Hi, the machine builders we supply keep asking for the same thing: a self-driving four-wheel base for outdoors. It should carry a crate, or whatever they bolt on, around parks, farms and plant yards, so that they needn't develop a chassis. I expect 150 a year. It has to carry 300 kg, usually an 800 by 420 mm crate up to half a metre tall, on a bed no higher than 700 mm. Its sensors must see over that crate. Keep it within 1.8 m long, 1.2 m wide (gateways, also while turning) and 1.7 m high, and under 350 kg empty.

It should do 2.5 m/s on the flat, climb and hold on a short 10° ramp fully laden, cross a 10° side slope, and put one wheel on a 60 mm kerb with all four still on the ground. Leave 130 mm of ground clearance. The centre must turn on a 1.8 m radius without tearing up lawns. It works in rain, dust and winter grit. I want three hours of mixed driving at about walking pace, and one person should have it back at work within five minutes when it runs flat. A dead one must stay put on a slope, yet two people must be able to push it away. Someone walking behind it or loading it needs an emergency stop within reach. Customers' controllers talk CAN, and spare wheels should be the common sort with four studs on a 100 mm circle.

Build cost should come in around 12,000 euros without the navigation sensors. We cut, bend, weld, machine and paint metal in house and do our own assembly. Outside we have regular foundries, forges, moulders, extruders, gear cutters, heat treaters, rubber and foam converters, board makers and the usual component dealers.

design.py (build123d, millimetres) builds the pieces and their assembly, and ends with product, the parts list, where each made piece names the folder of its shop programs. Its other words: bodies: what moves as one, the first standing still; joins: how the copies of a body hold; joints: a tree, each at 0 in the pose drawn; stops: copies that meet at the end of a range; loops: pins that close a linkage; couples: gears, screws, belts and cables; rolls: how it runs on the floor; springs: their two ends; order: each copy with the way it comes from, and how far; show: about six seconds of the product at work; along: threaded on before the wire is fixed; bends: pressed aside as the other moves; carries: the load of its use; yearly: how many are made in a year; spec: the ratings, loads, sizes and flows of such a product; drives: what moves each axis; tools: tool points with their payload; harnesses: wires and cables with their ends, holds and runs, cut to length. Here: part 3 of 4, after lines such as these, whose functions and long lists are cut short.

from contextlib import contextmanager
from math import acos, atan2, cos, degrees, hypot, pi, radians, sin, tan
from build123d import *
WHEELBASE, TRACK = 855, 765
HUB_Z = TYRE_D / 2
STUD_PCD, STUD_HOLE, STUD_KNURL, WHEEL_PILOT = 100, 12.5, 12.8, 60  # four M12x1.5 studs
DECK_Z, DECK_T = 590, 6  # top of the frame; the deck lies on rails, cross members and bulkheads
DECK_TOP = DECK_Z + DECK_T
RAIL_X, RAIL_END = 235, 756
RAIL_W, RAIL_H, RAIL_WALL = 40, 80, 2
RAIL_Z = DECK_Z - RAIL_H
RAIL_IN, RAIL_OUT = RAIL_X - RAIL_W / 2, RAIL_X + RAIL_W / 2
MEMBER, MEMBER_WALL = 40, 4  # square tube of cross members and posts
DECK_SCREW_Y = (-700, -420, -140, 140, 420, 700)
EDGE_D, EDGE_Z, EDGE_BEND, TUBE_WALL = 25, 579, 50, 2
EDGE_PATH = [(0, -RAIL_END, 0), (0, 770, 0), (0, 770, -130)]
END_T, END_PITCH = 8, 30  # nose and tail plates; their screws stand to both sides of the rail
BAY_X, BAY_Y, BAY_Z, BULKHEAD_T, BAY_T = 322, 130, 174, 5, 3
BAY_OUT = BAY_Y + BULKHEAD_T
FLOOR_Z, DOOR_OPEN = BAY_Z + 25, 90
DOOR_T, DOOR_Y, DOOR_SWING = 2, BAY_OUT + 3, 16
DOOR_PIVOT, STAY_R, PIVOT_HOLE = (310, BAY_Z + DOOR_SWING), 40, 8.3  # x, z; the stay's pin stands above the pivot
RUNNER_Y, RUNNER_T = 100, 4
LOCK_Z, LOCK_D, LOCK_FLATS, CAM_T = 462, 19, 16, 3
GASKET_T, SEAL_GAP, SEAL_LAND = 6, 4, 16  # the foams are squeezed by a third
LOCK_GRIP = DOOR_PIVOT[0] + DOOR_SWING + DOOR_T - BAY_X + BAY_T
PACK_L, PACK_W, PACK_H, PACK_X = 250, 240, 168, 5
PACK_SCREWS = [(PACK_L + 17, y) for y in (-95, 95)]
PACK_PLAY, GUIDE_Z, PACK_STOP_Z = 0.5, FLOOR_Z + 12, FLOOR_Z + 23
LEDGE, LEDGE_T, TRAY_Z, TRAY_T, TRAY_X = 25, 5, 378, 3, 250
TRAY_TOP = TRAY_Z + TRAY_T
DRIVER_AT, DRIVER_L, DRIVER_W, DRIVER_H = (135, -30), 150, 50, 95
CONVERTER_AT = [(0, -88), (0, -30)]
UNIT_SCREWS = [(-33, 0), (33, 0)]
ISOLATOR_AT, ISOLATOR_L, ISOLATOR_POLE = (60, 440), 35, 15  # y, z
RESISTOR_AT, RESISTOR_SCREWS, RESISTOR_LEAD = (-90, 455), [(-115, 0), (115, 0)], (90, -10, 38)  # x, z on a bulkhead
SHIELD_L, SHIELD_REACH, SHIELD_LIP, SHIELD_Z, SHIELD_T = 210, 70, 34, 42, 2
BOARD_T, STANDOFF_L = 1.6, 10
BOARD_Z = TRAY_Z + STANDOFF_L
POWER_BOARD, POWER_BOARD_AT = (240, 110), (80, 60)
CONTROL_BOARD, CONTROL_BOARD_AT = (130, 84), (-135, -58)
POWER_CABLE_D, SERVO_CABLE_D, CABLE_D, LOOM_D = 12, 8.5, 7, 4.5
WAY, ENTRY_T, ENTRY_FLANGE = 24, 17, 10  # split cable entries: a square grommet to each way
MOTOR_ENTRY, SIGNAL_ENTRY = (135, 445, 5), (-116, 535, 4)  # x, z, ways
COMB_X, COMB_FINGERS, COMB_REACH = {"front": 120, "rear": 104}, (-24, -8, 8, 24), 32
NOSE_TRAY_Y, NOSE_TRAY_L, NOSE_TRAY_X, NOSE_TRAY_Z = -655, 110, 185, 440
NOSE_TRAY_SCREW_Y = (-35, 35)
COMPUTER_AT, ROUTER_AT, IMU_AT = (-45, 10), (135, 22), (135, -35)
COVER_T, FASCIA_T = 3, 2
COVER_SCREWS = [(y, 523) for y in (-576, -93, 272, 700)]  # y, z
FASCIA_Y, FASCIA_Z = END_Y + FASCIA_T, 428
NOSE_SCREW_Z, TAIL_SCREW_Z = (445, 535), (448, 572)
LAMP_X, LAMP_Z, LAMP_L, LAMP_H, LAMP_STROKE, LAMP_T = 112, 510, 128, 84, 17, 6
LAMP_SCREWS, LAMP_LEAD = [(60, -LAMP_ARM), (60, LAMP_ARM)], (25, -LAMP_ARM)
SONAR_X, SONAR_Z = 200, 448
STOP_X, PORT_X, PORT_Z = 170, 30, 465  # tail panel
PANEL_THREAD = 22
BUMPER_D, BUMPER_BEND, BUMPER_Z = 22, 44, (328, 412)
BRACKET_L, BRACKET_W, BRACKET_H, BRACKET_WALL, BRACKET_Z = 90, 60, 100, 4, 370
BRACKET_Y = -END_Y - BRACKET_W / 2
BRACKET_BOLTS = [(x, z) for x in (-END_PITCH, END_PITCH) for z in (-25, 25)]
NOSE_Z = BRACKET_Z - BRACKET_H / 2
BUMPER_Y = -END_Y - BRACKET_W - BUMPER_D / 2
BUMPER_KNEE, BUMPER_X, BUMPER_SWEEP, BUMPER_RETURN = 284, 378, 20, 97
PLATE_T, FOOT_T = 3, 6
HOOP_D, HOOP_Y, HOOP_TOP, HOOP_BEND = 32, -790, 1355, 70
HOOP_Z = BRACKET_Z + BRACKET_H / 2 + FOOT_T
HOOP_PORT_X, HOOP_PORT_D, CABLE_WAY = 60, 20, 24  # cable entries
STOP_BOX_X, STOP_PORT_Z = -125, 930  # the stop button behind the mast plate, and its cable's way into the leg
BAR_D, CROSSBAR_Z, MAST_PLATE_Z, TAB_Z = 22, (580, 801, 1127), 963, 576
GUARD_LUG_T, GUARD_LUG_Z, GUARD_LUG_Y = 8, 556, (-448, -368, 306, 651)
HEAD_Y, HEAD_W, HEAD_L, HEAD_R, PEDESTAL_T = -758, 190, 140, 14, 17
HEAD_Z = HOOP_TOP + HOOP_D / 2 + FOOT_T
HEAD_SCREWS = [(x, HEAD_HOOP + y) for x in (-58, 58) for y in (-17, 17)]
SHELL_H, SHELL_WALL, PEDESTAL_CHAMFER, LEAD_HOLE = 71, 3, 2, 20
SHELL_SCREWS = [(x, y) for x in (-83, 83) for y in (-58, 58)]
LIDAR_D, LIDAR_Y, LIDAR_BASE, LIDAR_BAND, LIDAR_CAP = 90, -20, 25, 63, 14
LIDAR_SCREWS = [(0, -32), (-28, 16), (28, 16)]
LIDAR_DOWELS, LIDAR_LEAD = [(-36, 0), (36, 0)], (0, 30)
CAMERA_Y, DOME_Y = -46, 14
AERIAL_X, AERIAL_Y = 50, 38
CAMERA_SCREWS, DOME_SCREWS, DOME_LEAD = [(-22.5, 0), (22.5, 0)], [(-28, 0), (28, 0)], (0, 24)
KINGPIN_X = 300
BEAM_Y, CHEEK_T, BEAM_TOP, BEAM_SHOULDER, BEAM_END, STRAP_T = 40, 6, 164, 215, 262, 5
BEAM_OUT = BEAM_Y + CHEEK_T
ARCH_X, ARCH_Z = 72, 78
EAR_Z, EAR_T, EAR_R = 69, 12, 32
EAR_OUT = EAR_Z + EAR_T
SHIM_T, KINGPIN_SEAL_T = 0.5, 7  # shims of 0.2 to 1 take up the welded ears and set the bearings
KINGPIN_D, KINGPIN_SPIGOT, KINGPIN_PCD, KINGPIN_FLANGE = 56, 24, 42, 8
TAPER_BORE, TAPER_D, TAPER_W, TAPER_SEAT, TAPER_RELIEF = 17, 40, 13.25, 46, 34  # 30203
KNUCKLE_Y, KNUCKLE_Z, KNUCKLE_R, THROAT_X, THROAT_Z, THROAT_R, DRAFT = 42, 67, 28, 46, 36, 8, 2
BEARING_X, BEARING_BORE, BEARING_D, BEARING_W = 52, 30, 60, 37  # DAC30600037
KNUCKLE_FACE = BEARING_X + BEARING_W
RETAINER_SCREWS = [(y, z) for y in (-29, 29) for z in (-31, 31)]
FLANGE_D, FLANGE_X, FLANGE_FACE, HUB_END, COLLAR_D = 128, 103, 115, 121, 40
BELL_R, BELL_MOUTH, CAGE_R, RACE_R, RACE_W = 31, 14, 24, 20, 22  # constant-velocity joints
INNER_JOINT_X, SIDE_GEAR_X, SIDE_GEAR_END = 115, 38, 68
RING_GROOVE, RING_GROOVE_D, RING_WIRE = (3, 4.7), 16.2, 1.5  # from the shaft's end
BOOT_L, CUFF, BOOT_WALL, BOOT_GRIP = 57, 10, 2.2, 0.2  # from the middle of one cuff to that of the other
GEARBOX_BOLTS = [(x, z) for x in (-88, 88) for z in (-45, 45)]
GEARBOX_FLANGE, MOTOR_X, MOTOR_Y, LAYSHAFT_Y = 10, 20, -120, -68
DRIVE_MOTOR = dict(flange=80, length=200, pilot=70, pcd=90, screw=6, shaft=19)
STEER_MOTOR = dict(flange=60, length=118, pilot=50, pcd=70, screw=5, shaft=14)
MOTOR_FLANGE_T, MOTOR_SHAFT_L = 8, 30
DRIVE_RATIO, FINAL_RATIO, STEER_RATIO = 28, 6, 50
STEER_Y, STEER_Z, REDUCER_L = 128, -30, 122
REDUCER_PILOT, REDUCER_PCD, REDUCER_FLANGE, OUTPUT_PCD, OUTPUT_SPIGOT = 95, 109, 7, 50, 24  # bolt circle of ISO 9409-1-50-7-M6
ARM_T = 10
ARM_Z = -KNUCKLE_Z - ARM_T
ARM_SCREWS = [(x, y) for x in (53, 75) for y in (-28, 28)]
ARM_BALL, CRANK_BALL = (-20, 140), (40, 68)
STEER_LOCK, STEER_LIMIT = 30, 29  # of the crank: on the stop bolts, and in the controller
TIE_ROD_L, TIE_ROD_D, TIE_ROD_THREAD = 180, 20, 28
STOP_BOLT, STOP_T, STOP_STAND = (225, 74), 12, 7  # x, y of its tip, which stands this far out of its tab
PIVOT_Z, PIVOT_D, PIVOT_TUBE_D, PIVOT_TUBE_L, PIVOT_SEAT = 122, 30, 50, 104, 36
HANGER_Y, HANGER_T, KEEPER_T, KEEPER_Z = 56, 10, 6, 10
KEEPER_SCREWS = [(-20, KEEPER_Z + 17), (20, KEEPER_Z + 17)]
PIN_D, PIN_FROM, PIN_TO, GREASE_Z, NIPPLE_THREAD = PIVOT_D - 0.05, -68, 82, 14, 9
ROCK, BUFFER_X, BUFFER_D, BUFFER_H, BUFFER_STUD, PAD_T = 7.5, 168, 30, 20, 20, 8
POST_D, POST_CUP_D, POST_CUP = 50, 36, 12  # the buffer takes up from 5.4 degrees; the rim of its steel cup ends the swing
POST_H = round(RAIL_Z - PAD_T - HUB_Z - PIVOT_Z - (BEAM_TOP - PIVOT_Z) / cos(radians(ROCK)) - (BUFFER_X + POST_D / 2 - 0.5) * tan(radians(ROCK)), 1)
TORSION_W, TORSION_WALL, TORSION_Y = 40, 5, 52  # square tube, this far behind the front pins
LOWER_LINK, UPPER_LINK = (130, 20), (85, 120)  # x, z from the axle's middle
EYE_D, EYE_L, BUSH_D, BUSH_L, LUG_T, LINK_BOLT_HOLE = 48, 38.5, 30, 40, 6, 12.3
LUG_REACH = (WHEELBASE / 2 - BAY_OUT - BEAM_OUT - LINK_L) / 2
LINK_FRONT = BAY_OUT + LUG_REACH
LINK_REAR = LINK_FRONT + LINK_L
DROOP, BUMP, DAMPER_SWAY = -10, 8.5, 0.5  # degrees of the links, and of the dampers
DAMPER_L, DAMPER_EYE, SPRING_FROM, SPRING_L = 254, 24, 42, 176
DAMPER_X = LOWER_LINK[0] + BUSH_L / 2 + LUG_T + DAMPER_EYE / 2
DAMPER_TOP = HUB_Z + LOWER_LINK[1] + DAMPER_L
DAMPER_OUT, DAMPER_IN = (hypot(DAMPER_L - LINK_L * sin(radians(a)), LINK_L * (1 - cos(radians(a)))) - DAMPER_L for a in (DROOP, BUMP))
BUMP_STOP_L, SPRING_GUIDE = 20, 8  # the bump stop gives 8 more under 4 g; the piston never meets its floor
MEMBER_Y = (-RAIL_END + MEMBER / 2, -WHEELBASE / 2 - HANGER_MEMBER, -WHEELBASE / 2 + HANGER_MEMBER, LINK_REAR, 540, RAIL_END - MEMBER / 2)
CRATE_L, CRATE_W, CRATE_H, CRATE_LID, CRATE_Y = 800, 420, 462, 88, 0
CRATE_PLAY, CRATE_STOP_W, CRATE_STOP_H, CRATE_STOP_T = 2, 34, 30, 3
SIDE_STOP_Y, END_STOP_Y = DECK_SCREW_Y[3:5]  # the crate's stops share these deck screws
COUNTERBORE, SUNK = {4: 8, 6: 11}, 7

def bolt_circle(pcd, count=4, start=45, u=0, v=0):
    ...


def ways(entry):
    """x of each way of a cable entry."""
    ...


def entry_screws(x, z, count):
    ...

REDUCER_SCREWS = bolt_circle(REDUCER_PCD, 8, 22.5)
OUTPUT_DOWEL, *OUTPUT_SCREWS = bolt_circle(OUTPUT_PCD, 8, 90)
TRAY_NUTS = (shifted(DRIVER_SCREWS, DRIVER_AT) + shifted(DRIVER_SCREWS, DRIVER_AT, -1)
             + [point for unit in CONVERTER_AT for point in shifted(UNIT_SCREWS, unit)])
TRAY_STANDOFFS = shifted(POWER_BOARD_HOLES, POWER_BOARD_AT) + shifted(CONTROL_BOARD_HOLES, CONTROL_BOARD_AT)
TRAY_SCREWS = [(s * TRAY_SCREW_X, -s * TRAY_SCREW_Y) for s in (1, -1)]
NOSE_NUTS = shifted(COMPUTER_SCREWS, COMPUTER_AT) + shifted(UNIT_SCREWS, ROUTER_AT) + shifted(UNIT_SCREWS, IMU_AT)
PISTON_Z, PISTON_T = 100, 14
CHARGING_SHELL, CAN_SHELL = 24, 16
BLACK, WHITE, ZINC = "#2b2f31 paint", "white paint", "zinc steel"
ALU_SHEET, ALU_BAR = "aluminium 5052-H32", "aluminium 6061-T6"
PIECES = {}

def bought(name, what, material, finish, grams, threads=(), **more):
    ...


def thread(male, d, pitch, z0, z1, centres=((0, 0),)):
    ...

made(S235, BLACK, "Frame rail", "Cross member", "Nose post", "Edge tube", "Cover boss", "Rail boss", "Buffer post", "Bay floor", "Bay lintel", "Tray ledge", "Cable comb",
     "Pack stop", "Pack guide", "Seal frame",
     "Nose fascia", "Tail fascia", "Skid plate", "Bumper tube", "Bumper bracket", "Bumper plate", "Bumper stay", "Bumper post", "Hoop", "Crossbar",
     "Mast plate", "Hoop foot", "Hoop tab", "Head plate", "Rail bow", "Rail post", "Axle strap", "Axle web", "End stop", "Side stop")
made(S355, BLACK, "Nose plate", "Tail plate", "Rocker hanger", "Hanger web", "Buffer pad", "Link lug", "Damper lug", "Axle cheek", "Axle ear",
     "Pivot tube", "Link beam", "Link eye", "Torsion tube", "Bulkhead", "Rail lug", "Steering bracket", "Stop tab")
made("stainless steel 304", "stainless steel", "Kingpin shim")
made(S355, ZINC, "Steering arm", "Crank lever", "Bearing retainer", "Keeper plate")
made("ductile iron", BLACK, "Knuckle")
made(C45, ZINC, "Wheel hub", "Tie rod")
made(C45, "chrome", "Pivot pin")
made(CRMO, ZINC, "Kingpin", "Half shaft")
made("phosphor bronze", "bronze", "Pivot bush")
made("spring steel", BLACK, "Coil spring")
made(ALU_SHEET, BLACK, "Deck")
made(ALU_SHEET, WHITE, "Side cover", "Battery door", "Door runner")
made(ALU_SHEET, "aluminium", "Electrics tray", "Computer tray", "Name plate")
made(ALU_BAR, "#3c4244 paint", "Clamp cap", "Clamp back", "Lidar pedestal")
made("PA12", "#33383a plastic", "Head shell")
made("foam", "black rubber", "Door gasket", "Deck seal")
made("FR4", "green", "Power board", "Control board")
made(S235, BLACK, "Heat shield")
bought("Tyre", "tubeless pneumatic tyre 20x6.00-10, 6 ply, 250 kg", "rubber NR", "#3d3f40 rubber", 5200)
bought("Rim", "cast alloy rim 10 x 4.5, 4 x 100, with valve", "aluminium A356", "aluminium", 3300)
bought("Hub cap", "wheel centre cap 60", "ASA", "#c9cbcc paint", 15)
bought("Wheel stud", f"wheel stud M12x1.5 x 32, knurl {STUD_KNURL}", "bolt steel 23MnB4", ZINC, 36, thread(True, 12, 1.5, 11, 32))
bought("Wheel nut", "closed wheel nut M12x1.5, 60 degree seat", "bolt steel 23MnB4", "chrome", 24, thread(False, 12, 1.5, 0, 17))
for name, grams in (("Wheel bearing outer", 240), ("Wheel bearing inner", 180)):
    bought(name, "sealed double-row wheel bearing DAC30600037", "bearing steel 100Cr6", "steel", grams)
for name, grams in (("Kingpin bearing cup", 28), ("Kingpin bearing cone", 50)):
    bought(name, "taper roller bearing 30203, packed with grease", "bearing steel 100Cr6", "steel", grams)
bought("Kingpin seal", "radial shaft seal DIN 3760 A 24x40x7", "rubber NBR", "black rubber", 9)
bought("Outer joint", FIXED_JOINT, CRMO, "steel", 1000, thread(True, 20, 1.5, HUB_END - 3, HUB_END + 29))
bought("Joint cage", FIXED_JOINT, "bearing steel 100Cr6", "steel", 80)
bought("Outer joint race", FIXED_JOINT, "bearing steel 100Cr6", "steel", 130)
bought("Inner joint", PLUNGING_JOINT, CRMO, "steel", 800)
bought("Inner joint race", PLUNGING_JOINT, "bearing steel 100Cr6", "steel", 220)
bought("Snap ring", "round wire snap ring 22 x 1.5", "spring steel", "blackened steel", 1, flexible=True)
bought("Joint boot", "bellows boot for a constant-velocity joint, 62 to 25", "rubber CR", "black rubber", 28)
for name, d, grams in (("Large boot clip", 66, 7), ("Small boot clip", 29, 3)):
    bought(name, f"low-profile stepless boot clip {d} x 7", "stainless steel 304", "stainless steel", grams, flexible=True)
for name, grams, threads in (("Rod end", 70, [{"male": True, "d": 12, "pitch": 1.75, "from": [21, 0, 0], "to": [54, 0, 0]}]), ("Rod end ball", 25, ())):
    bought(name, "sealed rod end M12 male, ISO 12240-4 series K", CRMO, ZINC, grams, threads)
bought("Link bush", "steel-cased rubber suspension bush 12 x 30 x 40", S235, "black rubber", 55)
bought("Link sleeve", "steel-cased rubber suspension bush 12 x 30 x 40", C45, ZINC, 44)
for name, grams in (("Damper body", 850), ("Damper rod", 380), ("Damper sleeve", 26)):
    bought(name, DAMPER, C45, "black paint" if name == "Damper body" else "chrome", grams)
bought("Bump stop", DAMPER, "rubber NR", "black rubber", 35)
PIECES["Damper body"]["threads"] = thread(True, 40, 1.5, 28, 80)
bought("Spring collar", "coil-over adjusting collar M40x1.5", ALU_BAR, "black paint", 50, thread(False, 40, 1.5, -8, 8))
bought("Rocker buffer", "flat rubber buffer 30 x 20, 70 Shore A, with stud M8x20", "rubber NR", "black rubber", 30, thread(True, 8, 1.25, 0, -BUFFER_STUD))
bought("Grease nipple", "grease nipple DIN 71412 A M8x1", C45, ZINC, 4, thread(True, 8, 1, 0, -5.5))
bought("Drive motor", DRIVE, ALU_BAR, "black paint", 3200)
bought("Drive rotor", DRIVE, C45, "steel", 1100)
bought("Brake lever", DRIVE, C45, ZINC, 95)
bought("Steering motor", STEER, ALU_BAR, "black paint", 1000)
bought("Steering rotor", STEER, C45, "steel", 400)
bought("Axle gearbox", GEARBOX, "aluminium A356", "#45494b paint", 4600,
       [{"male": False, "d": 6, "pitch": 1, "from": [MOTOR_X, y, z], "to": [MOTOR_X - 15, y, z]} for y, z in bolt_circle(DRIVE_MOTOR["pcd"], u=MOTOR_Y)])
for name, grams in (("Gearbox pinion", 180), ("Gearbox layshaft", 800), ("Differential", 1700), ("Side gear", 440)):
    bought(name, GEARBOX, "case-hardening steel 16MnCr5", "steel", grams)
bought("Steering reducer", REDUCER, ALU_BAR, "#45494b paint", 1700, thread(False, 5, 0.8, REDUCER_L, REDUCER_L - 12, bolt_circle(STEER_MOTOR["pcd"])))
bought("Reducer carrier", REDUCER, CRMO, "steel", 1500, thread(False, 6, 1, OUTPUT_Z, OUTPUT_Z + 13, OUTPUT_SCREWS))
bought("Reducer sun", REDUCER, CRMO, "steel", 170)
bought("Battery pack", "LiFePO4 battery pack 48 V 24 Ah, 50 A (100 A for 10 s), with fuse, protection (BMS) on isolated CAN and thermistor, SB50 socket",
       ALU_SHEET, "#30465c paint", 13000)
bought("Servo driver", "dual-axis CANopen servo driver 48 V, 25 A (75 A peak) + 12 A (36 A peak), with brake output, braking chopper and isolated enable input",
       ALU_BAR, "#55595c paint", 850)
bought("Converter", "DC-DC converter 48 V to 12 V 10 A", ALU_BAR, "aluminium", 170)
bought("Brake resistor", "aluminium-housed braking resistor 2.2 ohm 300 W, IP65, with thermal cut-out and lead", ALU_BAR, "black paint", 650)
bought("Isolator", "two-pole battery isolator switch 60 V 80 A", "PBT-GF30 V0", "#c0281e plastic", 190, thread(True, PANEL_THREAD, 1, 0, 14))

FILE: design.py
bought("Stop button", "emergency stop switch 22 mm, two break contacts, 24 V 3 A, IP65", "PA6 V0", "#d0201a plastic", 45, thread(True, PANEL_THREAD, 1, 0, -14))
bought("Stop box", "emergency stop switch in a box, two break contacts, 24 V 3 A, IP65, with lead", "PC", "#d0201a plastic", 140)
bought("Charging socket", "panel socket 2 poles and pilot, 60 V 15 A, IP67, with moulded lead", "PA6 V0", "black plastic", 25, thread(True, PANEL_THREAD, 1, 0, -12))
bought("CAN socket", "panel socket M12 A-coded, 5 poles 4 A, IP67, with moulded lead", "brass C360", "chrome", 30, thread(True, PANEL_THREAD, 1, 0, -12))
for name, shell in (("Charging cap", CHARGING_SHELL), ("CAN cap", CAN_SHELL)):
    bought(name, f"push-on dust cap {shell}", "rubber EPDM", "black rubber", 3)
bought("Sonar", "ultrasonic sensor M18, 12 V 0.3 W", "brass C360", "aluminium", 25, thread(True, 18, 1, 0, -22))
bought("Head lamp", "C-shaped LED running lamp, white, 12 V 3 W, with brass inserts", "PC", "#eefcff plastic", 35, thread(False, 4, 0.7, 0, 5, LAMP_SCREWS))
bought("Tail lamp", "C-shaped LED running lamp, red, 12 V 3 W, with brass inserts", "PC", "#b01810 plastic", 35, thread(False, 4, 0.7, 0, 5, LAMP_SCREWS))
bought("Computer", "sealed fanless navigation computer 12 V 60 W, with CAN and PoE ports", ALU_BAR, "#55595c paint", 950)
bought("Router", "4G and WLAN router, PoE 5 W, IP65, with two SMA sockets", ALU_BAR, "#24425f paint", 150)
bought("Aerial", "self-adhesive 4G and WLAN stub antenna, with coax lead", "ASA", "black plastic", 12)
bought("Inertial sensor", "six-axis inertial sensor, USB 5 V, IP67", ALU_BAR, "#c8641e paint", 55)
for name, finish, grams, threads in (("Lidar base", "#e4e6e6 paint", 330, thread(False, 4, 0.7, 0, 9, LIDAR_SCREWS)),
                                     ("Lidar window", "#0b0f0e plastic", 450, ()), ("Lidar cap", "#e4e6e6 paint", 70, ())):
    bought(name, "16-beam lidar sensor, PoE 12 W, IP67", ALU_BAR, finish, grams, threads)
bought("Stereo camera", "stereo depth camera, USB 5 V 3 W, IP65, with screw-locked socket", ALU_BAR, "#15181a plastic", 75, thread(False, 4, 0.7, 0, 7, CAMERA_SCREWS))
bought("Dome camera", "mini dome camera, PoE 4 W, IP66, with brass inserts", "PC", "#7d8884 plastic", 160, thread(False, 4, 0.7, 0, -7, DOME_SCREWS))
for name, (_, _, count) in (("Motor cable entry", MOTOR_ENTRY), ("Signal cable entry", SIGNAL_ENTRY)):
    bought(name, f"split cable entry frame with gasket, {count} ways, IP65", "PA6", "black plastic", 12 * count)
GROMMETS = {d: f"Entry grommet {int(d)}" for d in (POWER_CABLE_D, SERVO_CABLE_D, CABLE_D, LOOM_D)}
for d, name in GROMMETS.items():
    bought(name, f"slit cable grommet {int(d)} to {int(d) + 1} for a cable entry frame", "rubber EPDM", "black rubber", 10)

bought("Lock body", "quarter-turn cam lock 19 x 16 with detent, IP65", "zinc", "chrome", 16, thread(True, 19, 1, 0, -8.8))
bought("Lock plug", "quarter-turn cam lock 19 x 16 with detent, IP65", "zinc", "chrome", 10, thread(False, 4, 0.7, 0.2 - LOCK_GRIP - CAM_T, -2))
bought("Lock cam", "ramped cam 27 mm for a cam lock", "stainless steel 304", "stainless steel", 11)
for name, d in (("Sonar nut", 18), ("Lock nut", 19), ("Panel nut", PANEL_THREAD)):
    bought(name, f"panel nut M{d}x1", "brass C360", "chrome", 2, thread(False, d, 1, 0, 3))
bought("Door pivot", "shoulder screw DIN 923 M6x4", "stainless steel 304", "stainless steel", 6, thread(True, 6, 1, 0, -9))
bought("Thumb screw", "knurled thumb screw DIN 464 M6x12", "stainless steel 304", "stainless steel", 28, thread(True, 6, 1, 0, -12))
bought("Port grommet", "open rubber grommet for a 20 hole", "rubber EPDM", "black rubber", 1)
bought("Foot grommet", "push-in rubber bush for a 24 hole", "rubber EPDM", "black rubber", 2)
bought("Rivet nut", "flush knurled rivet nut M6", "cold-heading steel C10C", ZINC, 3, thread(False, 6, 1, 0, -10))
bought("Bumper plug", "ribbed tube plug 22", "LDPE", "black plastic", 2)
bought("Edge plug", "ribbed tube plug 25", "LDPE", "black plastic", 3)
bought("Crate", "plywood shipping crate with lid", "plywood", "#e9b59c paint", 9000, prop=True)

CAP_SCREWS = [(4, 8), (4, 16), (5, 8), (5, 12), (5, 16), (6, 16), (6, 20), (6, 35), (8, 25), (10, 25)]
BUTTON_SCREWS = [(3, 6), (4, 6), (6, 8), (6, 12), (6, 16), (8, 16), (8, 20)]
HEX_BOLTS = [(8, 30), (10, 30), (12, 45), (12, 55), (12, 70), (12, 100)]
for kind, standard, sizes in (("Cap screw", "ISO4762", CAP_SCREWS), ("Button screw", "ISO7380", BUTTON_SCREWS), ("Bolt", "ISO4017", HEX_BOLTS)):
    PIECES.update({f"{kind} M{d}x{length}": {"bought": f"{standard} M{d}x{length}"} for d, length in sizes})
PIECES.update({name: {"bought": standard} for name, standard in {
    "Nut M8": "ISO7040 M8", "Nut M12": "ISO7040 M12", "Jam nut": "ISO4035 M12", "Hub nut": "ISO10511 M20x1.5", "Hub washer": "ISO7089 M20",
    "Ball washer": "ISO7089 M12", "Clinch nut": "CLINCH M4", "Standoff": "STANDOFF M3x10", "Insert": "INSERT M4x8",
    "Stop nut": "ISO4035 M10", "Dowel": "ISO2338 4x20"}.items()})


# Where each copy sits, in the order of assembly.
# Every screw in a metal thread gets medium threadlocker; through bolts and hubs have self-locking nuts.

X, Y, Z = Vector(1, 0, 0), Vector(0, 1, 0), Vector(0, 0, 1)
HERE, TURNED_ROUND = Location(), Rot(0, 0, 180)
SIDES = (1, -1)
PLACES, BODIES, JOINS, JOINTS, LOOPS, COUPLES, STOPS, DRIVES, SPRINGS, ORDER = {}, {"frame": []}, [], [], [], [], [], [], [], []
BENCHES, BENDS = [ORDER], []


def at(x=0, y=0, z=0, up=Z, across=None):
    """A place whose own z is up and whose own x is across."""
    return Plane((x, y, z), across or (Y if abs(up.X) > 0.9 else X), up).location


def point(base, x=0, y=0, z=0):
    return [round(v, 4) for v in (base * Pos(x, y, z)).position]


def direction(base, way):
    return [round(v, 6) + 0 for v in (base * Pos(way)).position - base.position]


def copy(piece, place, body="frame"):
    PLACES.setdefault(piece, []).append(place)
    name = f"{piece}-{len(PLACES[piece])}"
    BODIES.setdefault(body, []).append(name)
    return name


def step(names, way, travel):
    BENCHES[-1].append({"put": names, "from": way, "travel": travel} if BENCHES[-1] else {"put": names})


def put(piece, place, body="frame", way=Z, travel=40, **joins):
    """Fits one copy, which comes from way in its own coordinates, and joins it: weld=[copies], press=[copies]."""
    name = copy(piece, place, body)
    step([name], direction(place, way), travel)
    JOINS.extend([name, other, kind] for kind, others in joins.items() for other in others)
    return name


def put_all(piece, places, body="frame", way=Z, travel=40, **joins):
    """Fits like copies that come from the same side in one step."""
    names = [copy(piece, place, body) for place in places]
    step(names, direction(places[0], way), travel)
    JOINS.extend([name, other, kind] for name in names for kind, others in joins.items() for other in others)
    return names


def put_unit(parts, way=Z, travel=40):
    """Fits the parts (piece, place, body) of one bought unit."""
    names = [copy(*part) for part in parts]
    step(names, direction(parts[0][1], way), travel)
    return names


def by_path(*moves):
    """The last step takes these moves, from its place outward."""
    BENCHES[-1][-1] = {"put": BENCHES[-1][-1]["put"], "path": [list(move) for move in moves]}


@contextmanager
def group(name, way, travel):
    """What is put inside is built aside, and then fitted as one."""
    BENCHES.append([])
    yield
    steps = BENCHES.pop()
    first = not BENCHES[-1]
    BENCHES[-1] += [{"group": name, "steps": steps}, {"put": ["@" + name]} if first else {"put": ["@" + name], "from": list(way), "travel": travel}]


def hinge(name, on, moves, place, **more):
    JOINTS.append({"name": name, "type": "hinge", "on": on, "moves": moves, "at": point(place), "axis": direction(place, Z), **more})


def loop(a, b, place):
    LOOPS.append({"between": [a, b], "at": point(place), "axis": direction(place, Z)})


def link_lugs(base, y, link, body, onto, damper=False):
    """The forks for a pair of links, on a face that looks toward +y of base."""
    # Each fork is welded over a spacer 0.3 wider than its sleeve, and is drawn as its bolt closes it
    x, z = link
    stations = [x - (BUSH_L + LUG_T) / 2, x + (BUSH_L + LUG_T) / 2] + [DAMPER_X + (DAMPER_EYE + LUG_T) / 2] * damper
    for station in stations:
        put_all("Link lug", [base * at(s * station, y, z, X, Y) for s in SIDES], body, X, weld=[onto])


def weld_bosses(s, rail):
    put_all("Cover boss", [at(s * RAIL_OUT, y, z, X * s) for y, z in COVER_SCREWS], weld=[rail])
    put_all("Rail boss", [at(s * RAIL_OUT, y, GUARD_LUG_Z, X * s) for y in GUARD_LUG_Y], travel=50, weld=[rail])


FRONT, REAR = Pos(0, -WHEELBASE / 2, HUB_Z), Pos(0, WHEELBASE / 2, HUB_Z) * TURNED_ROUND

# Frame: MIG-welded in a jig
rails = [put("Frame rail", at(RAIL_X, 0, RAIL_Z + RAIL_H / 2))]
weld_bosses(1, rails[0])
members = put_all("Cross member", [at(0, y, DECK_Z - MEMBER / 2) for y in MEMBER_Y], way=-X, weld=rails)
with group("right frame rail", -X, 40):
    rails.append(put("Frame rail", at(-RAIL_X, 0, RAIL_Z + RAIL_H / 2), weld=members))
    weld_bosses(-1, rails[1])
bulkheads = [put("Bulkhead", base * at(0, -BAY_Y), way=-Z, travel=100, weld=rails) for base in (HERE, TURNED_ROUND)]
bay_floor = put("Bay floor", at(0, 0, FLOOR_Z), way=-Z, weld=bulkheads)
pack_stop = put("Pack stop", at(0, 0, PACK_STOP_Z), way=X, travel=330, weld=bulkheads)
put("Seal frame", at(0, 0, DECK_Z - SEAL_GAP), weld=[*rails, *bulkheads])
for base, bulkhead, rail in zip((HERE, TURNED_ROUND), bulkheads, rails):
    put("Pack guide", base * at(0, -BAY_Y, GUIDE_Z), way=X, travel=630, weld=[bulkhead])
    put("Tray ledge", base * at(0, -BAY_Y, TRAY_Z, -Z, -X), way=X, travel=600, weld=[bulkhead, pack_stop])
    put("Bay lintel", base * at(BAY_X, 0, RAIL_Z), way=X, travel=100, weld=[rail, *bulkheads])
with group("rocker bracket", -Z, 80):  # welded and bored in line on its own, then welded into the frame with a jig pin through it
    hanger_web = put("Hanger web", FRONT * at(0, 0, BEAM_TOP + 20))
    for turn, member in ((TURNED_ROUND, members[1]), (HERE, members[2])):
        put("Rocker hanger", FRONT * turn * at(0, HANGER_Y, PIVOT_Z), way=Y, weld=[hanger_web, member])
edge_tubes, buffer_posts = [], []
for s, rail in zip(SIDES, rails):
    post = put("Nose post", at(s * RAIL_X, MEMBER_Y[0], NOSE_Z), way=-Z, weld=[rail])
    put("Nose plate", at(s * RAIL_X, -RAIL_END - END_T / 2, NOSE_Z, Z, X * s), way=Y * -s, weld=[rail, post])
    put("Tail plate", at(s * RAIL_X, RAIL_END + END_T / 2, RAIL_Z, Z, X * s), way=Y * s, weld=[rail])
    pad = put("Buffer pad", at(s * BUFFER_X, -WHEELBASE / 2, RAIL_Z - PAD_T, Z, X * -s), way=-Z, weld=[rail])
    buffer_posts.append(put("Buffer post", at(s * BUFFER_X, -WHEELBASE / 2, RAIL_Z - PAD_T, -Z), weld=[pad]))
    edge_tubes.append(put("Edge tube", at(s * (RAIL_OUT + EDGE_D / 2), 0, EDGE_Z), way=X * s, weld=[rail]))
    put_all("Damper lug", [at(s * DAMPER_X + k * (DAMPER_EYE + LUG_T) / 2, LINK_REAR, DAMPER_TOP, X, -Z) for k in SIDES], way=X, weld=[members[3]])
put("Cross member", at(0, BAY_OUT + MEMBER / 2, HUB_Z + (LOWER_LINK[1] + UPPER_LINK[1]) / 2), way=Y, weld=bulkheads[1:])  # spreads the links' thrust

for link in (LOWER_LINK, UPPER_LINK):
    link_lugs(Pos(0, 0, HUB_Z), LINK_FRONT, link, "frame", bulkheads[1])
RESISTORS = [base * at(RESISTOR_AT[0], -BAY_OUT, RESISTOR_AT[1], -Y) for base in (HERE, TURNED_ROUND)]
for place, bulkhead in zip(RESISTORS, bulkheads):
    put("Heat shield", place, weld=[bulkhead])
COMBS = {}
for member, s, way in ((1, -1, -1), (2, -1, -1), (2, 1, -1), (3, -1, 1), (3, 1, 1), (4, 1, 1)):
    x = COMB_X["front" if way < 0 else "rear"]
    comb = put("Cable comb", at(s * x, MEMBER_Y[member], DECK_Z - MEMBER, Z, X * way), way=-Z, weld=[members[member]])
    COMBS[member, s] = comb, x, MEMBER_Y[member] + way * COMB_REACH
NOSE_COMB = at(0, MEMBER_Y[0] + 30, DECK_Z - MEMBER, Z, -Y)
nose_comb = put("Cable comb", NOSE_COMB, way=-Z, weld=members[:1])
buffers = []
for s, rail, tube in zip(SIDES, rails, edge_tubes):
    # Rivet nuts bulge behind the wall when they are set; the bulge is left out
    put_all("Rivet nut", [at(s * RAIL_X, y, DECK_Z) for y in DECK_SCREW_Y], crimp=[rail])
    put_all("Rivet nut", [at(s * RAIL_X, NOSE_TRAY_Y + y, RAIL_Z, -Z) for y in NOSE_TRAY_SCREW_Y], crimp=[rail])
    put_all("Rivet nut", [at(s * (PACK_X + x), y, FLOOR_Z) for x, y in PACK_SCREWS], crimp=[bay_floor])
    put("Edge plug", at(s * (RAIL_OUT + EDGE_D / 2), EDGE_PATH[-1][1], EDGE_Z + EDGE_PATH[-1][2], -Z), press=[tube])
    buffers.append(put("Rocker buffer", at(s * BUFFER_X, -WHEELBASE / 2, RAIL_Z - PAD_T - POST_H + POST_CUP, -Z)))
BULKHEADS = {"front": Pos(0, -BAY_OUT, 0), "rear": TURNED_ROUND * Pos(0, -BAY_OUT, 0)}
for place in RESISTORS:
    put("Brake resistor", place, way=-X, travel=SHIELD_L + 30)
    put_all("Cap screw M5x8", [place * Pos(u, v, 3) for u, v in RESISTOR_SCREWS])

with group("electrics", X, 620):
    tray = put("Electrics tray", at(0, 0, TRAY_Z))
    put_all("Clinch nut", [at(x, y, TRAY_Z, -Z) for x, y in TRAY_NUTS], press=[tray])
    put_all("Standoff", [at(x, y, TRAY_Z) for x, y in TRAY_STANDOFFS], way=-Z, press=[tray])
    put("Isolator", at(TRAY_X - TRAY_T, *ISOLATOR_AT, X), way=-Z, travel=60)
    put("Panel nut", at(TRAY_X, *ISOLATOR_AT, X), travel=50)
    put("Power board", at(*POWER_BOARD_AT, BOARD_Z))
    put("Control board", at(*CONTROL_BOARD_AT, BOARD_Z))
    put_all("Button screw M3x6", [at(x, y, BOARD_Z + BOARD_T) for x, y in TRAY_STANDOFFS])
    put_all("Converter", [at(x, y, TRAY_TOP) for x, y in CONVERTER_AT])
    put_all("Servo driver", [base * at(*DRIVER_AT, TRAY_TOP) for base in (HERE, TURNED_ROUND)])
    ON_TRAY = put_all("Cap screw M4x8", [at(x, y, TRAY_TOP + 3) for x, y in TRAY_NUTS])[0]
put_all("Thumb screw", [at(x, y, TRAY_TOP) for x, y in TRAY_SCREWS])

NOSE_FLOOR = at(0, NOSE_TRAY_Y, NOSE_TRAY_Z + TRAY_T)
with group("navigation tray", -Z, 220):
    tray = put("Computer tray", NOSE_FLOOR * Pos(0, 0, -TRAY_T))
    put_all("Clinch nut", [NOSE_FLOOR * at(x, y, -TRAY_T, -Z) for x, y in NOSE_NUTS], press=[tray])
    for piece, centre in (("Computer", COMPUTER_AT), ("Router", ROUTER_AT), ("Inertial sensor", IMU_AT)):
        put(piece, NOSE_FLOOR * at(*centre))
    ON_NOSE_TRAY = put_all("Cap screw M4x8", [NOSE_FLOOR * at(x, y, 3) for x, y in NOSE_NUTS])[0]
put_all("Button screw M6x12", [at(s * RAIL_X, NOSE_TRAY_Y + y, RAIL_Z - TRAY_T, -Z) for s in SIDES for y in NOSE_TRAY_SCREW_Y])

# Axles
WHEELS = {}


def build_drive_shaft(side, spindle, shaft, cage, wheel):
    """Half shaft, boots and both joints; returns the outer and the inner joint."""
    middle, plunge = side * at((INNER_JOINT_X + KINGPIN_X) / 2, up=X), side * at(INNER_JOINT_X, up=-X)
    cuffs = [side * at(KINGPIN_X, up=-X), side * at(INNER_JOINT_X + 12, up=X)]
    bar = put("Half shaft", middle, shaft)
    clips = [put("Small boot clip", cuff * Pos(0, 0, BOOT_L), shaft, -Z, 90) for cuff in cuffs]
    boots = [put("Joint boot", cuff, shaft, -Z, 90, press=[bar], clamp=[clip]) for cuff, clip in zip(cuffs, clips)]
    joints = []
    for end, race, parts in ((spindle, "Outer joint race", [("Joint cage", spindle, cage), ("Outer joint", spindle, wheel)]),
                             (plunge, "Inner joint race", [("Inner joint", side * at(up=X), shaft)])):
        put("Snap ring", end * Pos(0, 0, (RACE_W - sum(RING_GROOVE)) / 2), shaft, travel=10)
        joints.append(put_unit([(race, end, shaft), *parts], travel=60)[-1])
    for cuff, boot in zip(cuffs, boots):
        put("Large boot clip", cuff, shaft, -Z, 160, clamp=[boot])
    BENDS.append([boots[0], joints[0]])
    return joints


def fit_wheel_end(name, side, axle, side_gear):
    """Knuckle, hub and drive shaft; +x of side points outboard."""
    knuckle, wheel, shaft, cage = (f"{name} {body}" for body in ("knuckle", "wheel", "half shaft", "joint cage"))
    kingpin = side * Pos(KINGPIN_X, 0, 0)
    spindle = kingpin * at(up=X, across=Z)
    ends = [kingpin * at(up=Z * k) for k in SIDES]
    with group(f"{name} wheel end", direction(side, X), 320):
        housing = put("Knuckle", kingpin, knuckle)
        seat = spindle * Pos(0, 0, BEARING_X)
        outer, inner = put_unit([("Wheel bearing outer", seat, knuckle), ("Wheel bearing inner", seat, wheel)])
        JOINS.append([outer, housing, "press"])
        put("Bearing retainer", kingpin * at(KNUCKLE_FACE, up=X), knuckle)
        put_all("Button screw M6x12", [kingpin * at(KNUCKLE_FACE + PLATE_T, y, z, X) for y, z in RETAINER_SCREWS], knuckle)
        for place in ends:
            cup, _ = put_unit([("Kingpin bearing cup", place * Pos(0, 0, TAPER_SEAT), knuckle), ("Kingpin bearing cone", place * Pos(0, 0, TAPER_SEAT), axle)])
            JOINS.append([cup, housing, "press"])
            put("Kingpin seal", place * Pos(0, 0, KNUCKLE_Z - KINGPIN_SEAL_T), knuckle, press=[housing])
        with group(f"{name} drive shaft", direction(side, -X), 190):
            bell, plunger = build_drive_shaft(side, spindle, shaft, cage, wheel)
        JOINS.extend([[bell, inner, "press"], [plunger, side_gear, "snap"]])
        with group(f"{name} hub", direction(side, X), 70):
            hub = put("Wheel hub", spindle, wheel)
            put_all("Wheel stud", [spindle * Pos(u, v, FLANGE_X) for u, v in bolt_circle(STUD_PCD)], wheel, -Z, press=[hub])
        put("Hub washer", spindle * Pos(0, 0, HUB_END), wheel)
        put("Hub nut", spindle * Pos(0, 0, HUB_END + 3), wheel)
    for place in ends:
        top = place * Pos(0, 0, EAR_OUT + SHIM_T + KINGPIN_FLANGE)
        put("Kingpin shim", place * Pos(0, 0, EAR_OUT), axle)
        put("Kingpin", place * Pos(0, 0, EAR_OUT + SHIM_T), axle)
        put_all("Cap screw M6x16", [top * Pos(u, v, 0) for u, v in bolt_circle(KINGPIN_PCD, 3, 0)], axle)
        put("Grease nipple", top, axle, travel=15)
    hinge(f"{name} kingpin", axle, knuckle, kingpin)
    hinge(shaft, axle, shaft, at(*point(side, 60), X))
    hinge(cage, shaft, cage, kingpin * at(up=Y))
    hinge(wheel, knuckle, wheel, at(*point(spindle, 0, 0, BEARING_X + BEARING_W / 2), X))
    loop(cage, wheel, kingpin * Pos(0, 0, (RACE_R + CAGE_R) / 2))
    WHEELS[wheel] = spindle * Pos(0, 0, TRACK / 2 - KINGPIN_X)


def fit_tie_rod(name, base, s, crank):
    """Returns the steering arm."""
    knuckle, rod = f"{name} knuckle", f"{name} tie rod"
    arm = put("Steering arm", base * at(s * KINGPIN_X, 0, ARM_Z + ARM_T / 2, Z * s, X * s), knuckle, Z * -s)
    put_all("Cap screw M10x25", [base * at(s * (KINGPIN_X + x), y, ARM_Z, -Z) for x, y in ARM_SCREWS], knuckle)
    level = -KNUCKLE_Z + 2.5 + 8
    inner, outer = Vector(s * CRANK_BALL[0], STEER_Y + CRANK_BALL[1], level), Vector(s * (KINGPIN_X + ARM_BALL[0]), ARM_BALL[1], level)
    way, spare = (outer - inner).normalized(), ((outer - inner).length - TIE_ROD_L) / 2
    eyes = [(base * at(*inner, Z, way), crank), (base * at(*outer, Z, -way), knuckle)]
    for eye, body in eyes:
        put("Ball washer", eye * Pos(0, 0, -10.5), body, travel=10)
    with group(rod, Z, 4):
        put("Tie rod", base * at(*((inner + outer) / 2), way, Z), rod)
        for k, (eye, body) in enumerate(eyes):
            with group(f"{rod} end {k + 1}", direction(eye, -X), 40):
                put_unit([("Rod end", eye, rod), ("Rod end ball", eye, body)])
                put("Jam nut", eye * at(spare - 6, up=X), rod)
    for eye, body in eyes:
        put("Bolt M12x45", eye * Pos(0, 0, 8), body, travel=50)
        put("Nut M12", eye * at(0, 0, ARM_Z - level, -Z), body)
    hinge(rod, crank, rod, eyes[0][0])
    loop(rod, knuckle, eyes[1][0])
    return arm


def build_axle(end, base):
    """Both axles are the same unit; the rear one is turned round."""
    axle, steering = f"{end} axle", f"{end} steering"
    carrier, layshaft, rotor, crank, servo = (f"{end} {body}" for body in ("differential", "layshaft", "drive rotor", "crank", "steering rotor"))
    names = [f"{end} {hand}" for hand in (("left", "right") if end == "front" else ("right", "left"))]
    sides = [base, base * TURNED_ROUND]
    cheeks = [put("Axle cheek", base * Pos(0, BEAM_Y, 0), axle)]
    ears = put_all("Axle ear", [side * Pos(KINGPIN_X, 0, z) for side in sides for z in (EAR_Z, -EAR_OUT)], axle, -Y, weld=cheeks)
    web = put("Axle web", base * Pos(0, 0, ARCH_Z + 6), axle, -Y, weld=cheeks)
    strap = put("Axle strap", base, axle, -Y, 100, weld=cheeks)
    cheeks.append(put("Axle cheek", sides[1] * Pos(0, BEAM_Y, 0), axle, Y, weld=[*ears, web, strap]))
    if end == "front":
        tube = put("Pivot tube", base * at(0, 0, PIVOT_Z, Y), axle, travel=110, weld=cheeks)
    else:
        link_lugs(base, BEAM_OUT + LUG_REACH, LOWER_LINK, axle, cheeks[0], damper=True)
        link_lugs(base, BEAM_OUT + LUG_REACH, UPPER_LINK, axle, cheeks[0])
    reducer = base * Pos(0, STEER_Y, STEER_Z)
    put("Steering bracket", reducer, axle, Y, 70, weld=cheeks[:1])
    stop_x, stop_y, stop_z = *STOP_BOLT, ARM_Z + ARM_T / 2
    put_all("Stop tab", [base * at(s * (stop_x - STOP_STAND - STOP_T / 2) - STOP_T / 2, stop_y, stop_z, X) for s in SIDES], axle, X, weld=cheeks[:1])
    if end == "front":
        for s in SIDES:
            put("Pivot bush", base * at(0, s * PIVOT_TUBE_L / 2, PIVOT_Z, Y * s), axle, press=[tube])

    motor = base * at(MOTOR_X, MOTOR_Y, 0, X, Z)
    _, pinion, cluster, differential, *side_gears = put_unit(
        [("Axle gearbox", base, axle), ("Gearbox pinion", motor, rotor), ("Gearbox layshaft", base * at(0, LAYSHAFT_Y, 0, X), layshaft),
         ("Differential", base * at(up=X), carrier), *[("Side gear", side * at(up=X), f"{name} half shaft") for name, side in zip(names, sides)]], -Y, 130)
    put_all("Bolt M8x30", [base * at(x, -BEAM_OUT - GEARBOX_FLANGE, z, -Y) for x, z in GEARBOX_BOLTS], axle)
    put_all("Nut M8", [base * at(x, -BEAM_Y, z, Y) for x, z in GEARBOX_BOLTS], axle, travel=20)
    release = motor * Pos(0, 0, DRIVE_MOTOR["length"])
    *drive_motor, lever = put_unit([("Drive motor", motor, axle), ("Drive rotor", motor, rotor), ("Brake lever", release, f"{end} brake release")])
    hinge(f"{end} brake release", axle, f"{end} brake release", release, range=[0, 45], holds_by=[drive_motor[0], lever])
    put_all("Cap screw M6x20", [motor * Pos(u, v, MOTOR_FLANGE_T) for u, v in bolt_circle(DRIVE_MOTOR["pcd"])], axle)
    for body, y in ((carrier, 0), (layshaft, LAYSHAFT_Y), (rotor, MOTOR_Y)):
        hinge(body, axle, body, at(*point(base, 0, y), X))
    for name, gear in zip(names, side_gears):
        COUPLES.append({"follows": f"{name} half shaft", "drive": carrier, "ratio": 1, "between": [gear, differential], "unit": True})
    COUPLES.append({"follows": layshaft, "drive": carrier, "ratio": -FINAL_RATIO, "between": [cluster, differential], "unit": True})
    COUPLES.append({"follows": rotor, "drive": layshaft, "ratio": -DRIVE_RATIO / FINAL_RATIO, "between": [pinion, cluster], "unit": True})
    DRIVES.append({"joint": carrier, "by": drive_motor, "rated": 84, "peak": 250, "speed": 640, "brake": True})

    motor = reducer * Pos(0, 0, REDUCER_L)
    _, output, sun = put_unit([("Steering reducer", reducer, axle), ("Reducer carrier", reducer, crank), ("Reducer sun", motor, servo)], -Z, 130)
    put_all("Cap screw M5x12", [reducer * at(u, v, -REDUCER_FLANGE, -Z) for u, v in REDUCER_SCREWS], axle)
    steering_motor = put_unit([("Steering motor", motor, axle), ("Steering rotor", motor, servo)])
    put_all("Cap screw M5x16", [motor * Pos(u, v, MOTOR_FLANGE_T) for u, v in bolt_circle(STEER_MOTOR["pcd"])], axle)
    put("Crank lever", base * Pos(0, STEER_Y, ARM_Z), crank, -Z)
    put_all("Cap screw M6x20", [base * at(u, STEER_Y + v, ARM_Z, -Z) for u, v in OUTPUT_SCREWS], crank)
    hinge(steering, axle, crank, reducer, range=[-STEER_LOCK, STEER_LOCK])
    hinge(servo, axle, servo, motor)
    COUPLES.append({"follows": servo, "drive": steering, "ratio": STEER_RATIO, "between": [sun, output], "unit": True})
    DRIVES.append({"joint": steering, "by": steering_motor, "rated": 60, "peak": 160, "speed": 60, "brake": False})  # the driver is set to 27 A

    for name, side, s, gear in zip(names, sides, SIDES, side_gears):
        tip = base * at(s * stop_x, stop_y, stop_z, X * -s)
        with group(f"{name} lock stop", direction(tip, Z), 25):
            bolt = put("Bolt M10x30", tip * Pos(0, 0, 30), axle)
            put("Stop nut", tip * Pos(0, 0, STOP_STAND + STOP_T), axle, -Z)
        fit_wheel_end(name, side, axle, gear)
        STOPS.append({"joint": steering, "at": s * STEER_LOCK, "between": [fit_tie_rod(name, base, s, crank), bolt]})
    return strap


# The body stands on the pin and the rear tyres. With 300 kg in the middle of the deck a rear wheel lifts at 0.44 g;
# the controller keeps to 0.2 g in bends, which is 1.7 m/s at full lock, and to 1.5 m/s downhill.
ROCKER = FRONT * at(0, 0, PIVOT_Z, -Y)
hinge("rocker", "frame", "front axle", ROCKER, range=[-ROCK, ROCK])
with group("front axle", -Z, 320):
    front_strap = build_axle("front", FRONT)
STOPS += [{"joint": "rocker", "at": s * ROCK, "between": [front_strap, post]} for s, post in zip(SIDES, buffer_posts)]
BENDS += [[buffer, front_strap] for buffer in buffers]
put("Pivot pin", ROCKER, travel=140)
put("Keeper plate", ROCKER * Pos(0, 0, HANGER_Y + HANGER_T), way=Y, travel=20)
put_all("Button screw M8x16", [ROCKER * Pos(u, v, HANGER_Y + HANGER_T + KEEPER_T) for u, v in KEEPER_SCREWS])
put("Grease nipple", ROCKER * Pos(0, 0, PIN_TO))


# Rear suspension

def link_pin(s, link, y):
    return at(s * link[0], y, HUB_Z + link[1], X * s)


def weld_link(s, link, body, **joins):
    beam = put("Link beam", at(*point(link_pin(s, link, LINK_FRONT)), X, Y), body, Z * s, **joins)
    return [put("Link eye", link_pin(s, link, y), body, weld=[beam]) for y in (LINK_FRONT, LINK_REAR)]


def bush_link(s, link, body, eyes):
    for eye, y, other in zip(eyes, (LINK_FRONT, LINK_REAR), ("frame", "rear axle")):
        bush, _ = put_unit([("Link bush", link_pin(s, link, y), body), ("Link sleeve", link_pin(s, link, y), other)])
        JOINS.append([bush, eye, "press"])


def bolt_through(place, length, head, nut, body, reach):
    """The nut is held against the fork with a spanner, which comes along reach, and the bolt is run into it."""
    step([copy("Nut M12", place * at(0, 0, -nut, -Z), body)], list(reach.normalized()), reach.length)
    put(f"Bolt M12x{length}", place * Pos(0, 0, head), body, travel=length + 2)


def cross_axis(place):
    return at(*point(place), X)


FORK = BUSH_L / 2 + LUG_T
with group("lower arm", Y, 70):
    torsion_tube = put("Torsion tube", at(0, LINK_FRONT + TORSION_Y, HUB_Z + LOWER_LINK[1]), "lower arm")
    for s, eyes in [(s, weld_link(s, LOWER_LINK, "lower arm", weld=[torsion_tube])) for s in SIDES]:
        bush_link(s, LOWER_LINK, "lower arm", eyes)
hinge("suspension", "frame", "lower arm", cross_axis(link_pin(1, LOWER_LINK, LINK_FRONT)), range=[DROOP, BUMP])
hinge("rear axle", "lower arm", "rear axle", cross_axis(link_pin(1, LOWER_LINK, LINK_REAR)), range=[-BUMP, -DROOP])
for s, hand in zip(SIDES, ("left", "right")):
    link = f"{hand} upper link"
    bolt_through(link_pin(s, LOWER_LINK, LINK_FRONT), 70, FORK, FORK, "frame", Z * -130)
    with group(link, Y, 70):
        bush_link(s, UPPER_LINK, link, weld_link(s, UPPER_LINK, link))
    bolt_through(link_pin(s, UPPER_LINK, LINK_FRONT), 70, FORK, FORK, "frame", Y * 130)
    hinge(link, "frame", link, cross_axis(link_pin(s, UPPER_LINK, LINK_FRONT)), range=[DROOP, BUMP])
    loop(link, "rear axle", cross_axis(link_pin(s, UPPER_LINK, LINK_REAR)))
with group("rear axle", Y, 150):
    build_axle("rear", REAR)
for s, hand in zip(SIDES, ("left", "right")):
    tube, rod = f"{hand} damper", f"{hand} damper rod"
    bolt_through(link_pin(s, UPPER_LINK, LINK_REAR), 70, FORK, FORK, "rear axle", Vector(0, -100, 250))
    foot = at(s * DAMPER_X, LINK_REAR, DAMPER_TOP - DAMPER_L)
    top = foot * at(0, 0, DAMPER_L, X * -s)
    with group(f"{hand} strut", -Y, 60):
        case, piston, bump_stop, *_ = put_unit([("Damper body", foot, tube), ("Damper rod", foot, rod),
                                                ("Bump stop", foot * Pos(0, 0, SPRING_FROM + SPRING_L - SPRING_GUIDE), rod),
                                                ("Damper sleeve", cross_axis(foot), "rear axle"), ("Damper sleeve", top, "frame")])
        spring = put("Coil spring", foot * Pos(0, 0, SPRING_FROM), way=-Z, travel=DAMPER_L)
        put("Spring collar", foot * Pos(0, 0, SPRING_FROM), tube, -Z, 80)
    bolt_through(top, 55, DAMPER_EYE / 2 + LUG_T, DAMPER_EYE / 2 + LUG_T, "frame", Vector(0, -120, -20))
    bolt_through(link_pin(s, LOWER_LINK, LINK_REAR), 100, FORK + DAMPER_EYE + LUG_T, FORK, "rear axle", Z * -130)
    hinge(f"{hand} damper eye", "frame", rod, cross_axis(top), range=[-DAMPER_SWAY, 0])
    JOINTS.append({"name": tube, "type": "slide", "on": rod, "moves": tube, "at": point(foot, 0, 0, PISTON_Z), "axis": [0, 0, -1], "range": [DAMPER_IN, DAMPER_OUT]})
    loop(tube, "rear axle", cross_axis(foot))
    STOPS += [{"joint": "suspension", "at": DROOP, "between": [case, piston]}, {"joint": "suspension", "at": BUMP, "between": [case, bump_stop]}]
    BENDS.append([bump_stop, case])
    SPRINGS.append({"copy": spring, "from": [tube, point(foot, 0, 0, SPRING_FROM)], "to": [rod, point(foot, 0, 0, SPRING_FROM + SPRING_L)]})


# Fascias, bumper and hoop

def fit_lamps(piece, base):
    for s in SIDES:
        lamp = base * at(s * LAMP_X, 0, LAMP_Z, -Y, X * s)
        put(piece, lamp)
        put_all("Button screw M4x6", [lamp * at(u, v, -FASCIA_T, -Z) for u, v in LAMP_SCREWS])


def fit_in_panel(piece, nut, place):
    name = put(piece, place, travel=50)
    put(nut, place * at(0, 0, -FASCIA_T, -Z), travel=50)
    return name


def bracket_nuts(screws, grip):
    """They go in through the open ends of the bumper brackets."""
    for screw in screws:
        x = screw.position.X
        put("Nut M8", screw * at(0, 0, -grip - BRACKET_WALL, -Z))
        by_path(direction(screw, Z * -16), X * 2 * (x - RAIL_X * x / abs(x)))


NOSE, TAIL = Pos(0, -FASCIA_Y, 0), Pos(0, FASCIA_Y, 0) * TURNED_ROUND
with group("nose", -Y, 130):
    fascia = put("Nose fascia", NOSE)
    put("Name plate", NOSE * at(0, 0, 455, -Y), glue=[fascia])
    fit_lamps("Head lamp", NOSE)
    for s in SIDES:
        fit_in_panel("Sonar", "Sonar nut", NOSE * at(s * SONAR_X, 0, SONAR_Z, -Y))
put_all("Button screw M6x12", [NOSE * at(s * (RAIL_X + END_PITCH), 0, z, -Y) for s in SIDES for z in NOSE_SCREW_Z])
with group("tail", Y, 60):
    put("Tail fascia", TAIL)
    fit_lamps("Tail lamp", TAIL)
    for s, port in zip(SIDES, ("CAN", "Charging")):
        fit_in_panel("Stop button", "Panel nut", TAIL * at(s * STOP_X, 0, LAMP_Z, -Y))
        place = TAIL * at(s * PORT_X, 0, PORT_Z, -Y)
        socket = fit_in_panel(f"{port} socket", "Panel nut", place)
        put(f"{port} cap", place, press=[socket])
put_all("Button screw M6x8", [TAIL * at(s * (RAIL_X - END_PITCH), 0, z, -Y) for s in SIDES for z in TAIL_SCREW_Z])

with group("bumper", -Y, 60):
    tubes = [put("Bumper tube", at(0, BUMPER_Y, BUMPER_Z[0]))]
    level = BUMPER_Z[0] + BUMPER_D / 2
    uprights = [put("Bumper plate", at(0, BUMPER_Y, level), weld=tubes),
                *put_all("Bumper stay", [at(s * BUMPER_KNEE, BUMPER_Y, level, Z, Vector(s * (BUMPER_X - BUMPER_KNEE), BUMPER_SWEEP)) for s in SIDES], weld=tubes),
                *put_all("Bumper post", [at(s * BUMPER_X, BUMPER_Y + BUMPER_RETURN, level) for s in SIDES], weld=tubes)]
    tubes.append(put("Bumper tube", at(0, BUMPER_Y, BUMPER_Z[1]), weld=uprights))
    brackets = put_all("Bumper bracket", [at(s * RAIL_X, BRACKET_Y, BRACKET_Z) for s in SIDES], way=Y, weld=tubes)
    for s, bracket in zip(SIDES, brackets):
        put("Foot grommet", at(s * RAIL_X, HOOP_Y, HOOP_Z - FOOT_T - BRACKET_WALL, -Z), press=[bracket])
        by_path(Z * -10, X * 70 * s)
    for tube, z in zip(tubes, BUMPER_Z):
        put_all("Bumper plug", [at(s * BUMPER_X, BUMPER_Y + BUMPER_RETURN, z, Y) for s in SIDES], press=[tube])
bolts = [at(s * RAIL_X + x, -RAIL_END, BRACKET_Z + z, Y, Z) for s in SIDES for x, z in BRACKET_BOLTS]
put_all("Cap screw M8x25", bolts)
bracket_nuts(bolts, END_T)
bolts = [at(s * (RAIL_X - END_PITCH), BRACKET_Y, NOSE_Z - PLATE_T, -Z) for s in SIDES]
put("Skid plate", at(0, BRACKET_Y, NOSE_Z - PLATE_T), way=-Z)
put_all("Button screw M8x20", bolts)
bracket_nuts(bolts, PLATE_T)

HEAD = at(0, HEAD_Y, HEAD_Z)
with group("hoop", Z, 200):
    hoop = [put("Hoop", at(0, HOOP_Y, HOOP_TOP))]
    put("Mast plate", at(0, HOOP_Y, MAST_PLATE_Z), way=-Y, weld=hoop)
    BENCHES[-1][1:1] = [{"put": [copy("Crossbar", at(0, HOOP_Y, z))], "from": [0, 0, -1], "travel": z - HOOP_Z + 20} for z in reversed(CROSSBAR_Z)]
    JOINS += [[f"Crossbar-{k + 1}", hoop[0], "weld"] for k in range(len(CROSSBAR_Z))]
    put_all("Hoop foot", [at(s * RAIL_X, HOOP_Y, HOOP_Z - FOOT_T) for s in SIDES], way=-Z, weld=hoop)
    put_all("Hoop tab", [NOSE * at(s * RAIL_X, 0, TAB_Z, -Y, X * s) for s in SIDES], way=-Z, weld=hoop)
    put("Head plate", HEAD, weld=hoop)
by_path(Z * 6, Y * -90)
bolts = [at(s * RAIL_X + k * END_PITCH, BRACKET_Y, HOOP_Z) for s in SIDES for k in SIDES]
put_all("Cap screw M8x25", bolts)
bracket_nuts(bolts, FOOT_T)
put_all("Button screw M8x20", [NOSE * at(s * (RAIL_X + END_PITCH), -END_T, TAB_Z, -Y) for s in SIDES])
put_all("Port grommet", [at(s * HOOP_PORT_X, HOOP_Y, HOOP_TOP) for s in SIDES] + [at(-RAIL_X, HOOP_Y, STOP_PORT_Z, -X, Z)], way=Y, press=hoop)
STOP_BOX = at(STOP_BOX_X, HOOP_Y + PLATE_T / 2, MAST_PLATE_Z, Y, Z)
put("Stop box", STOP_BOX)
put_all("Button screw M4x6", [STOP_BOX * Pos(u, v, 3) for u, v in UNIT_SCREWS])

LIDAR = HEAD * Pos(0, LIDAR_Y, PEDESTAL_T)
with group("lidar", Z, 40):
    pedestal = put("Lidar pedestal", HEAD)
    put_all("Dowel", [LIDAR * Pos(x, y, 1 - PEDESTAL_T) for x, y in LIDAR_DOWELS], press=[pedestal])
    put_unit([("Lidar base", LIDAR), ("Lidar window", LIDAR * Pos(0, 0, LIDAR_BASE)), ("Lidar cap", LIDAR * Pos(0, 0, LIDAR_BASE + LIDAR_BAND))])
    put_all("Cap screw M4x16", [LIDAR * at(x, y, SUNK - PEDESTAL_T, -Z) for x, y in LIDAR_SCREWS])
ON_HOOP = put_all("Cap screw M6x16", [HEAD * Pos(x, y, PEDESTAL_T - SUNK) for x, y in HEAD_SCREWS])[0]
CAMERA, DOME = HEAD * Pos(0, CAMERA_Y, SHELL_WALL - SHELL_H), HEAD * Pos(0, DOME_Y, -SHELL_H)
with group("camera housing", -Z, 60):
    shell = put("Head shell", HEAD)
    put_all("Insert", [HEAD * Pos(x, y, 0) for x, y in SHELL_SCREWS], press=[shell])  # knurled and melted in
    put("Stereo camera", CAMERA, travel=80)
    put_all("Cap screw M4x8", [CAMERA * at(x, y, -SHELL_WALL, -Z) for x, y in CAMERA_SCREWS])
    put("Dome camera", DOME, way=-Z)
    put_all("Cap screw M4x8", [DOME * Pos(x, y, SHELL_WALL) for x, y in DOME_SCREWS])
    put_all("Aerial", [HEAD * Pos(s * AERIAL_X, AERIAL_Y, SHELL_WALL - SHELL_H) for s in SIDES], travel=80, glue=[shell])
put_all("Cap screw M4x16", [HEAD * Pos(x, y, PEDESTAL_T - SUNK) for x, y in SHELL_SCREWS])

# The cable entries close round the finished cables
ENTRIES = {}
for end, wall in BULKHEADS.items():
    for kind, entry, cables in (("Motor", MOTOR_ENTRY, (SERVO_CABLE_D, POWER_CABLE_D, CABLE_D, SERVO_CABLE_D, CABLE_D)),
                                ("Signal", SIGNAL_ENTRY, (CABLE_D, CABLE_D, CABLE_D if end == "front" else LOOM_D, LOOM_D))):
        x, z, count = entry
        with group(f"{end} {kind.lower()} entry", direction(wall, -Y), 20):
            put(f"{kind} cable entry", wall * at(x, 0, z, -Y))
            for k, (u, d) in enumerate(zip(sorted(ways(entry), key=abs), cables)):
                grommet = put(GROMMETS[d], wall * at(u, 0, z, -Y), way=-Z)
                ENTRIES[end, kind, k] = {"by": grommet, "at": point(wall, u, -ENTRY_T / 2, z), "along": direction(wall, -Y), "after": f"@{end} {kind.lower()} entry"}
        put_all("Cap screw M5x16", [wall * at(u, -ENTRY_FLANGE, v, -Y) for u, v in entry_screws(*entry)], travel=20)

# Packs, doors, covers, deck, side rails and wheels
for base in (HERE, TURNED_ROUND):
    pack = base * Pos(PACK_X, 0, FLOOR_Z)
    put("Battery pack", pack, way=X, travel=330)
    PACKS_IN = put_all("Thumb screw", [pack * Pos(x, y, 4) for x, y in PACK_SCREWS])[0]

for hand, base in (("left", HERE), ("right", TURNED_ROUND)):
    door, lock = f"{hand} door", f"{hand} lock"
    pivot = base * Pos(DOOR_PIVOT[0], 0, DOOR_PIVOT[1])
    barrel = pivot * at(DOOR_SWING + DOOR_T, 0, LOCK_Z - DOOR_PIVOT[1], X, Z)
    with group(door, direction(base, X), 60):
        leaf = put("Battery door", pivot, door)
        put_all("Door runner", [pivot * Pos(0, s * RUNNER_Y, 0) for s in SIDES], door, -X, weld=[leaf])
        put("Door gasket", pivot, door, -X, glue=[leaf])
        catch = put_unit([("Lock body", barrel, door), ("Lock plug", barrel, lock)])
        put("Lock nut", barrel * at(0, 0, -DOOR_T, -Z), door)
        put("Lock cam", barrel * at(0, 0, -LOCK_GRIP, -Z), lock)
        put("Button screw M4x6", barrel * at(0, 0, -LOCK_GRIP - CAM_T, -Z), lock)
    by_path(Z * -10, direction(base, X * 80))
    for s in SIDES:
        _, stay_pin = put_all("Door pivot", [pivot * at(0, s * BAY_OUT, z, Y * s) for z in (0, STAY_R)])
    hinge(door, "frame", door, pivot * at(up=Y), range=[0, DOOR_OPEN], after={lock: 90})
    hinge(lock, door, lock, barrel, range=[0, 90], holds_by=catch)
    STOPS.append({"joint": door, "at": DOOR_OPEN, "between": [leaf, stay_pin]})
with group("deck", Z, 40):
    deck = put("Deck", at(0, 0, DECK_Z))
    put("Deck seal", at(0, 0, DECK_Z), way=-Z, glue=[deck])
put_all("End stop", [base * at(0, CRATE_L / 2 + CRATE_PLAY, DECK_TOP) for base in (HERE, TURNED_ROUND)])
put_all("Side stop", [base * at(CRATE_W / 2 + CRATE_PLAY, 0, DECK_TOP, Z, -Y) for base in (HERE, TURNED_ROUND)])
put_all("Button screw M6x16", [at(s * RAIL_X, y, DECK_TOP + (CRATE_STOP_T if abs(y) <= END_STOP_Y else 0)) for s in SIDES for y in DECK_SCREW_Y])
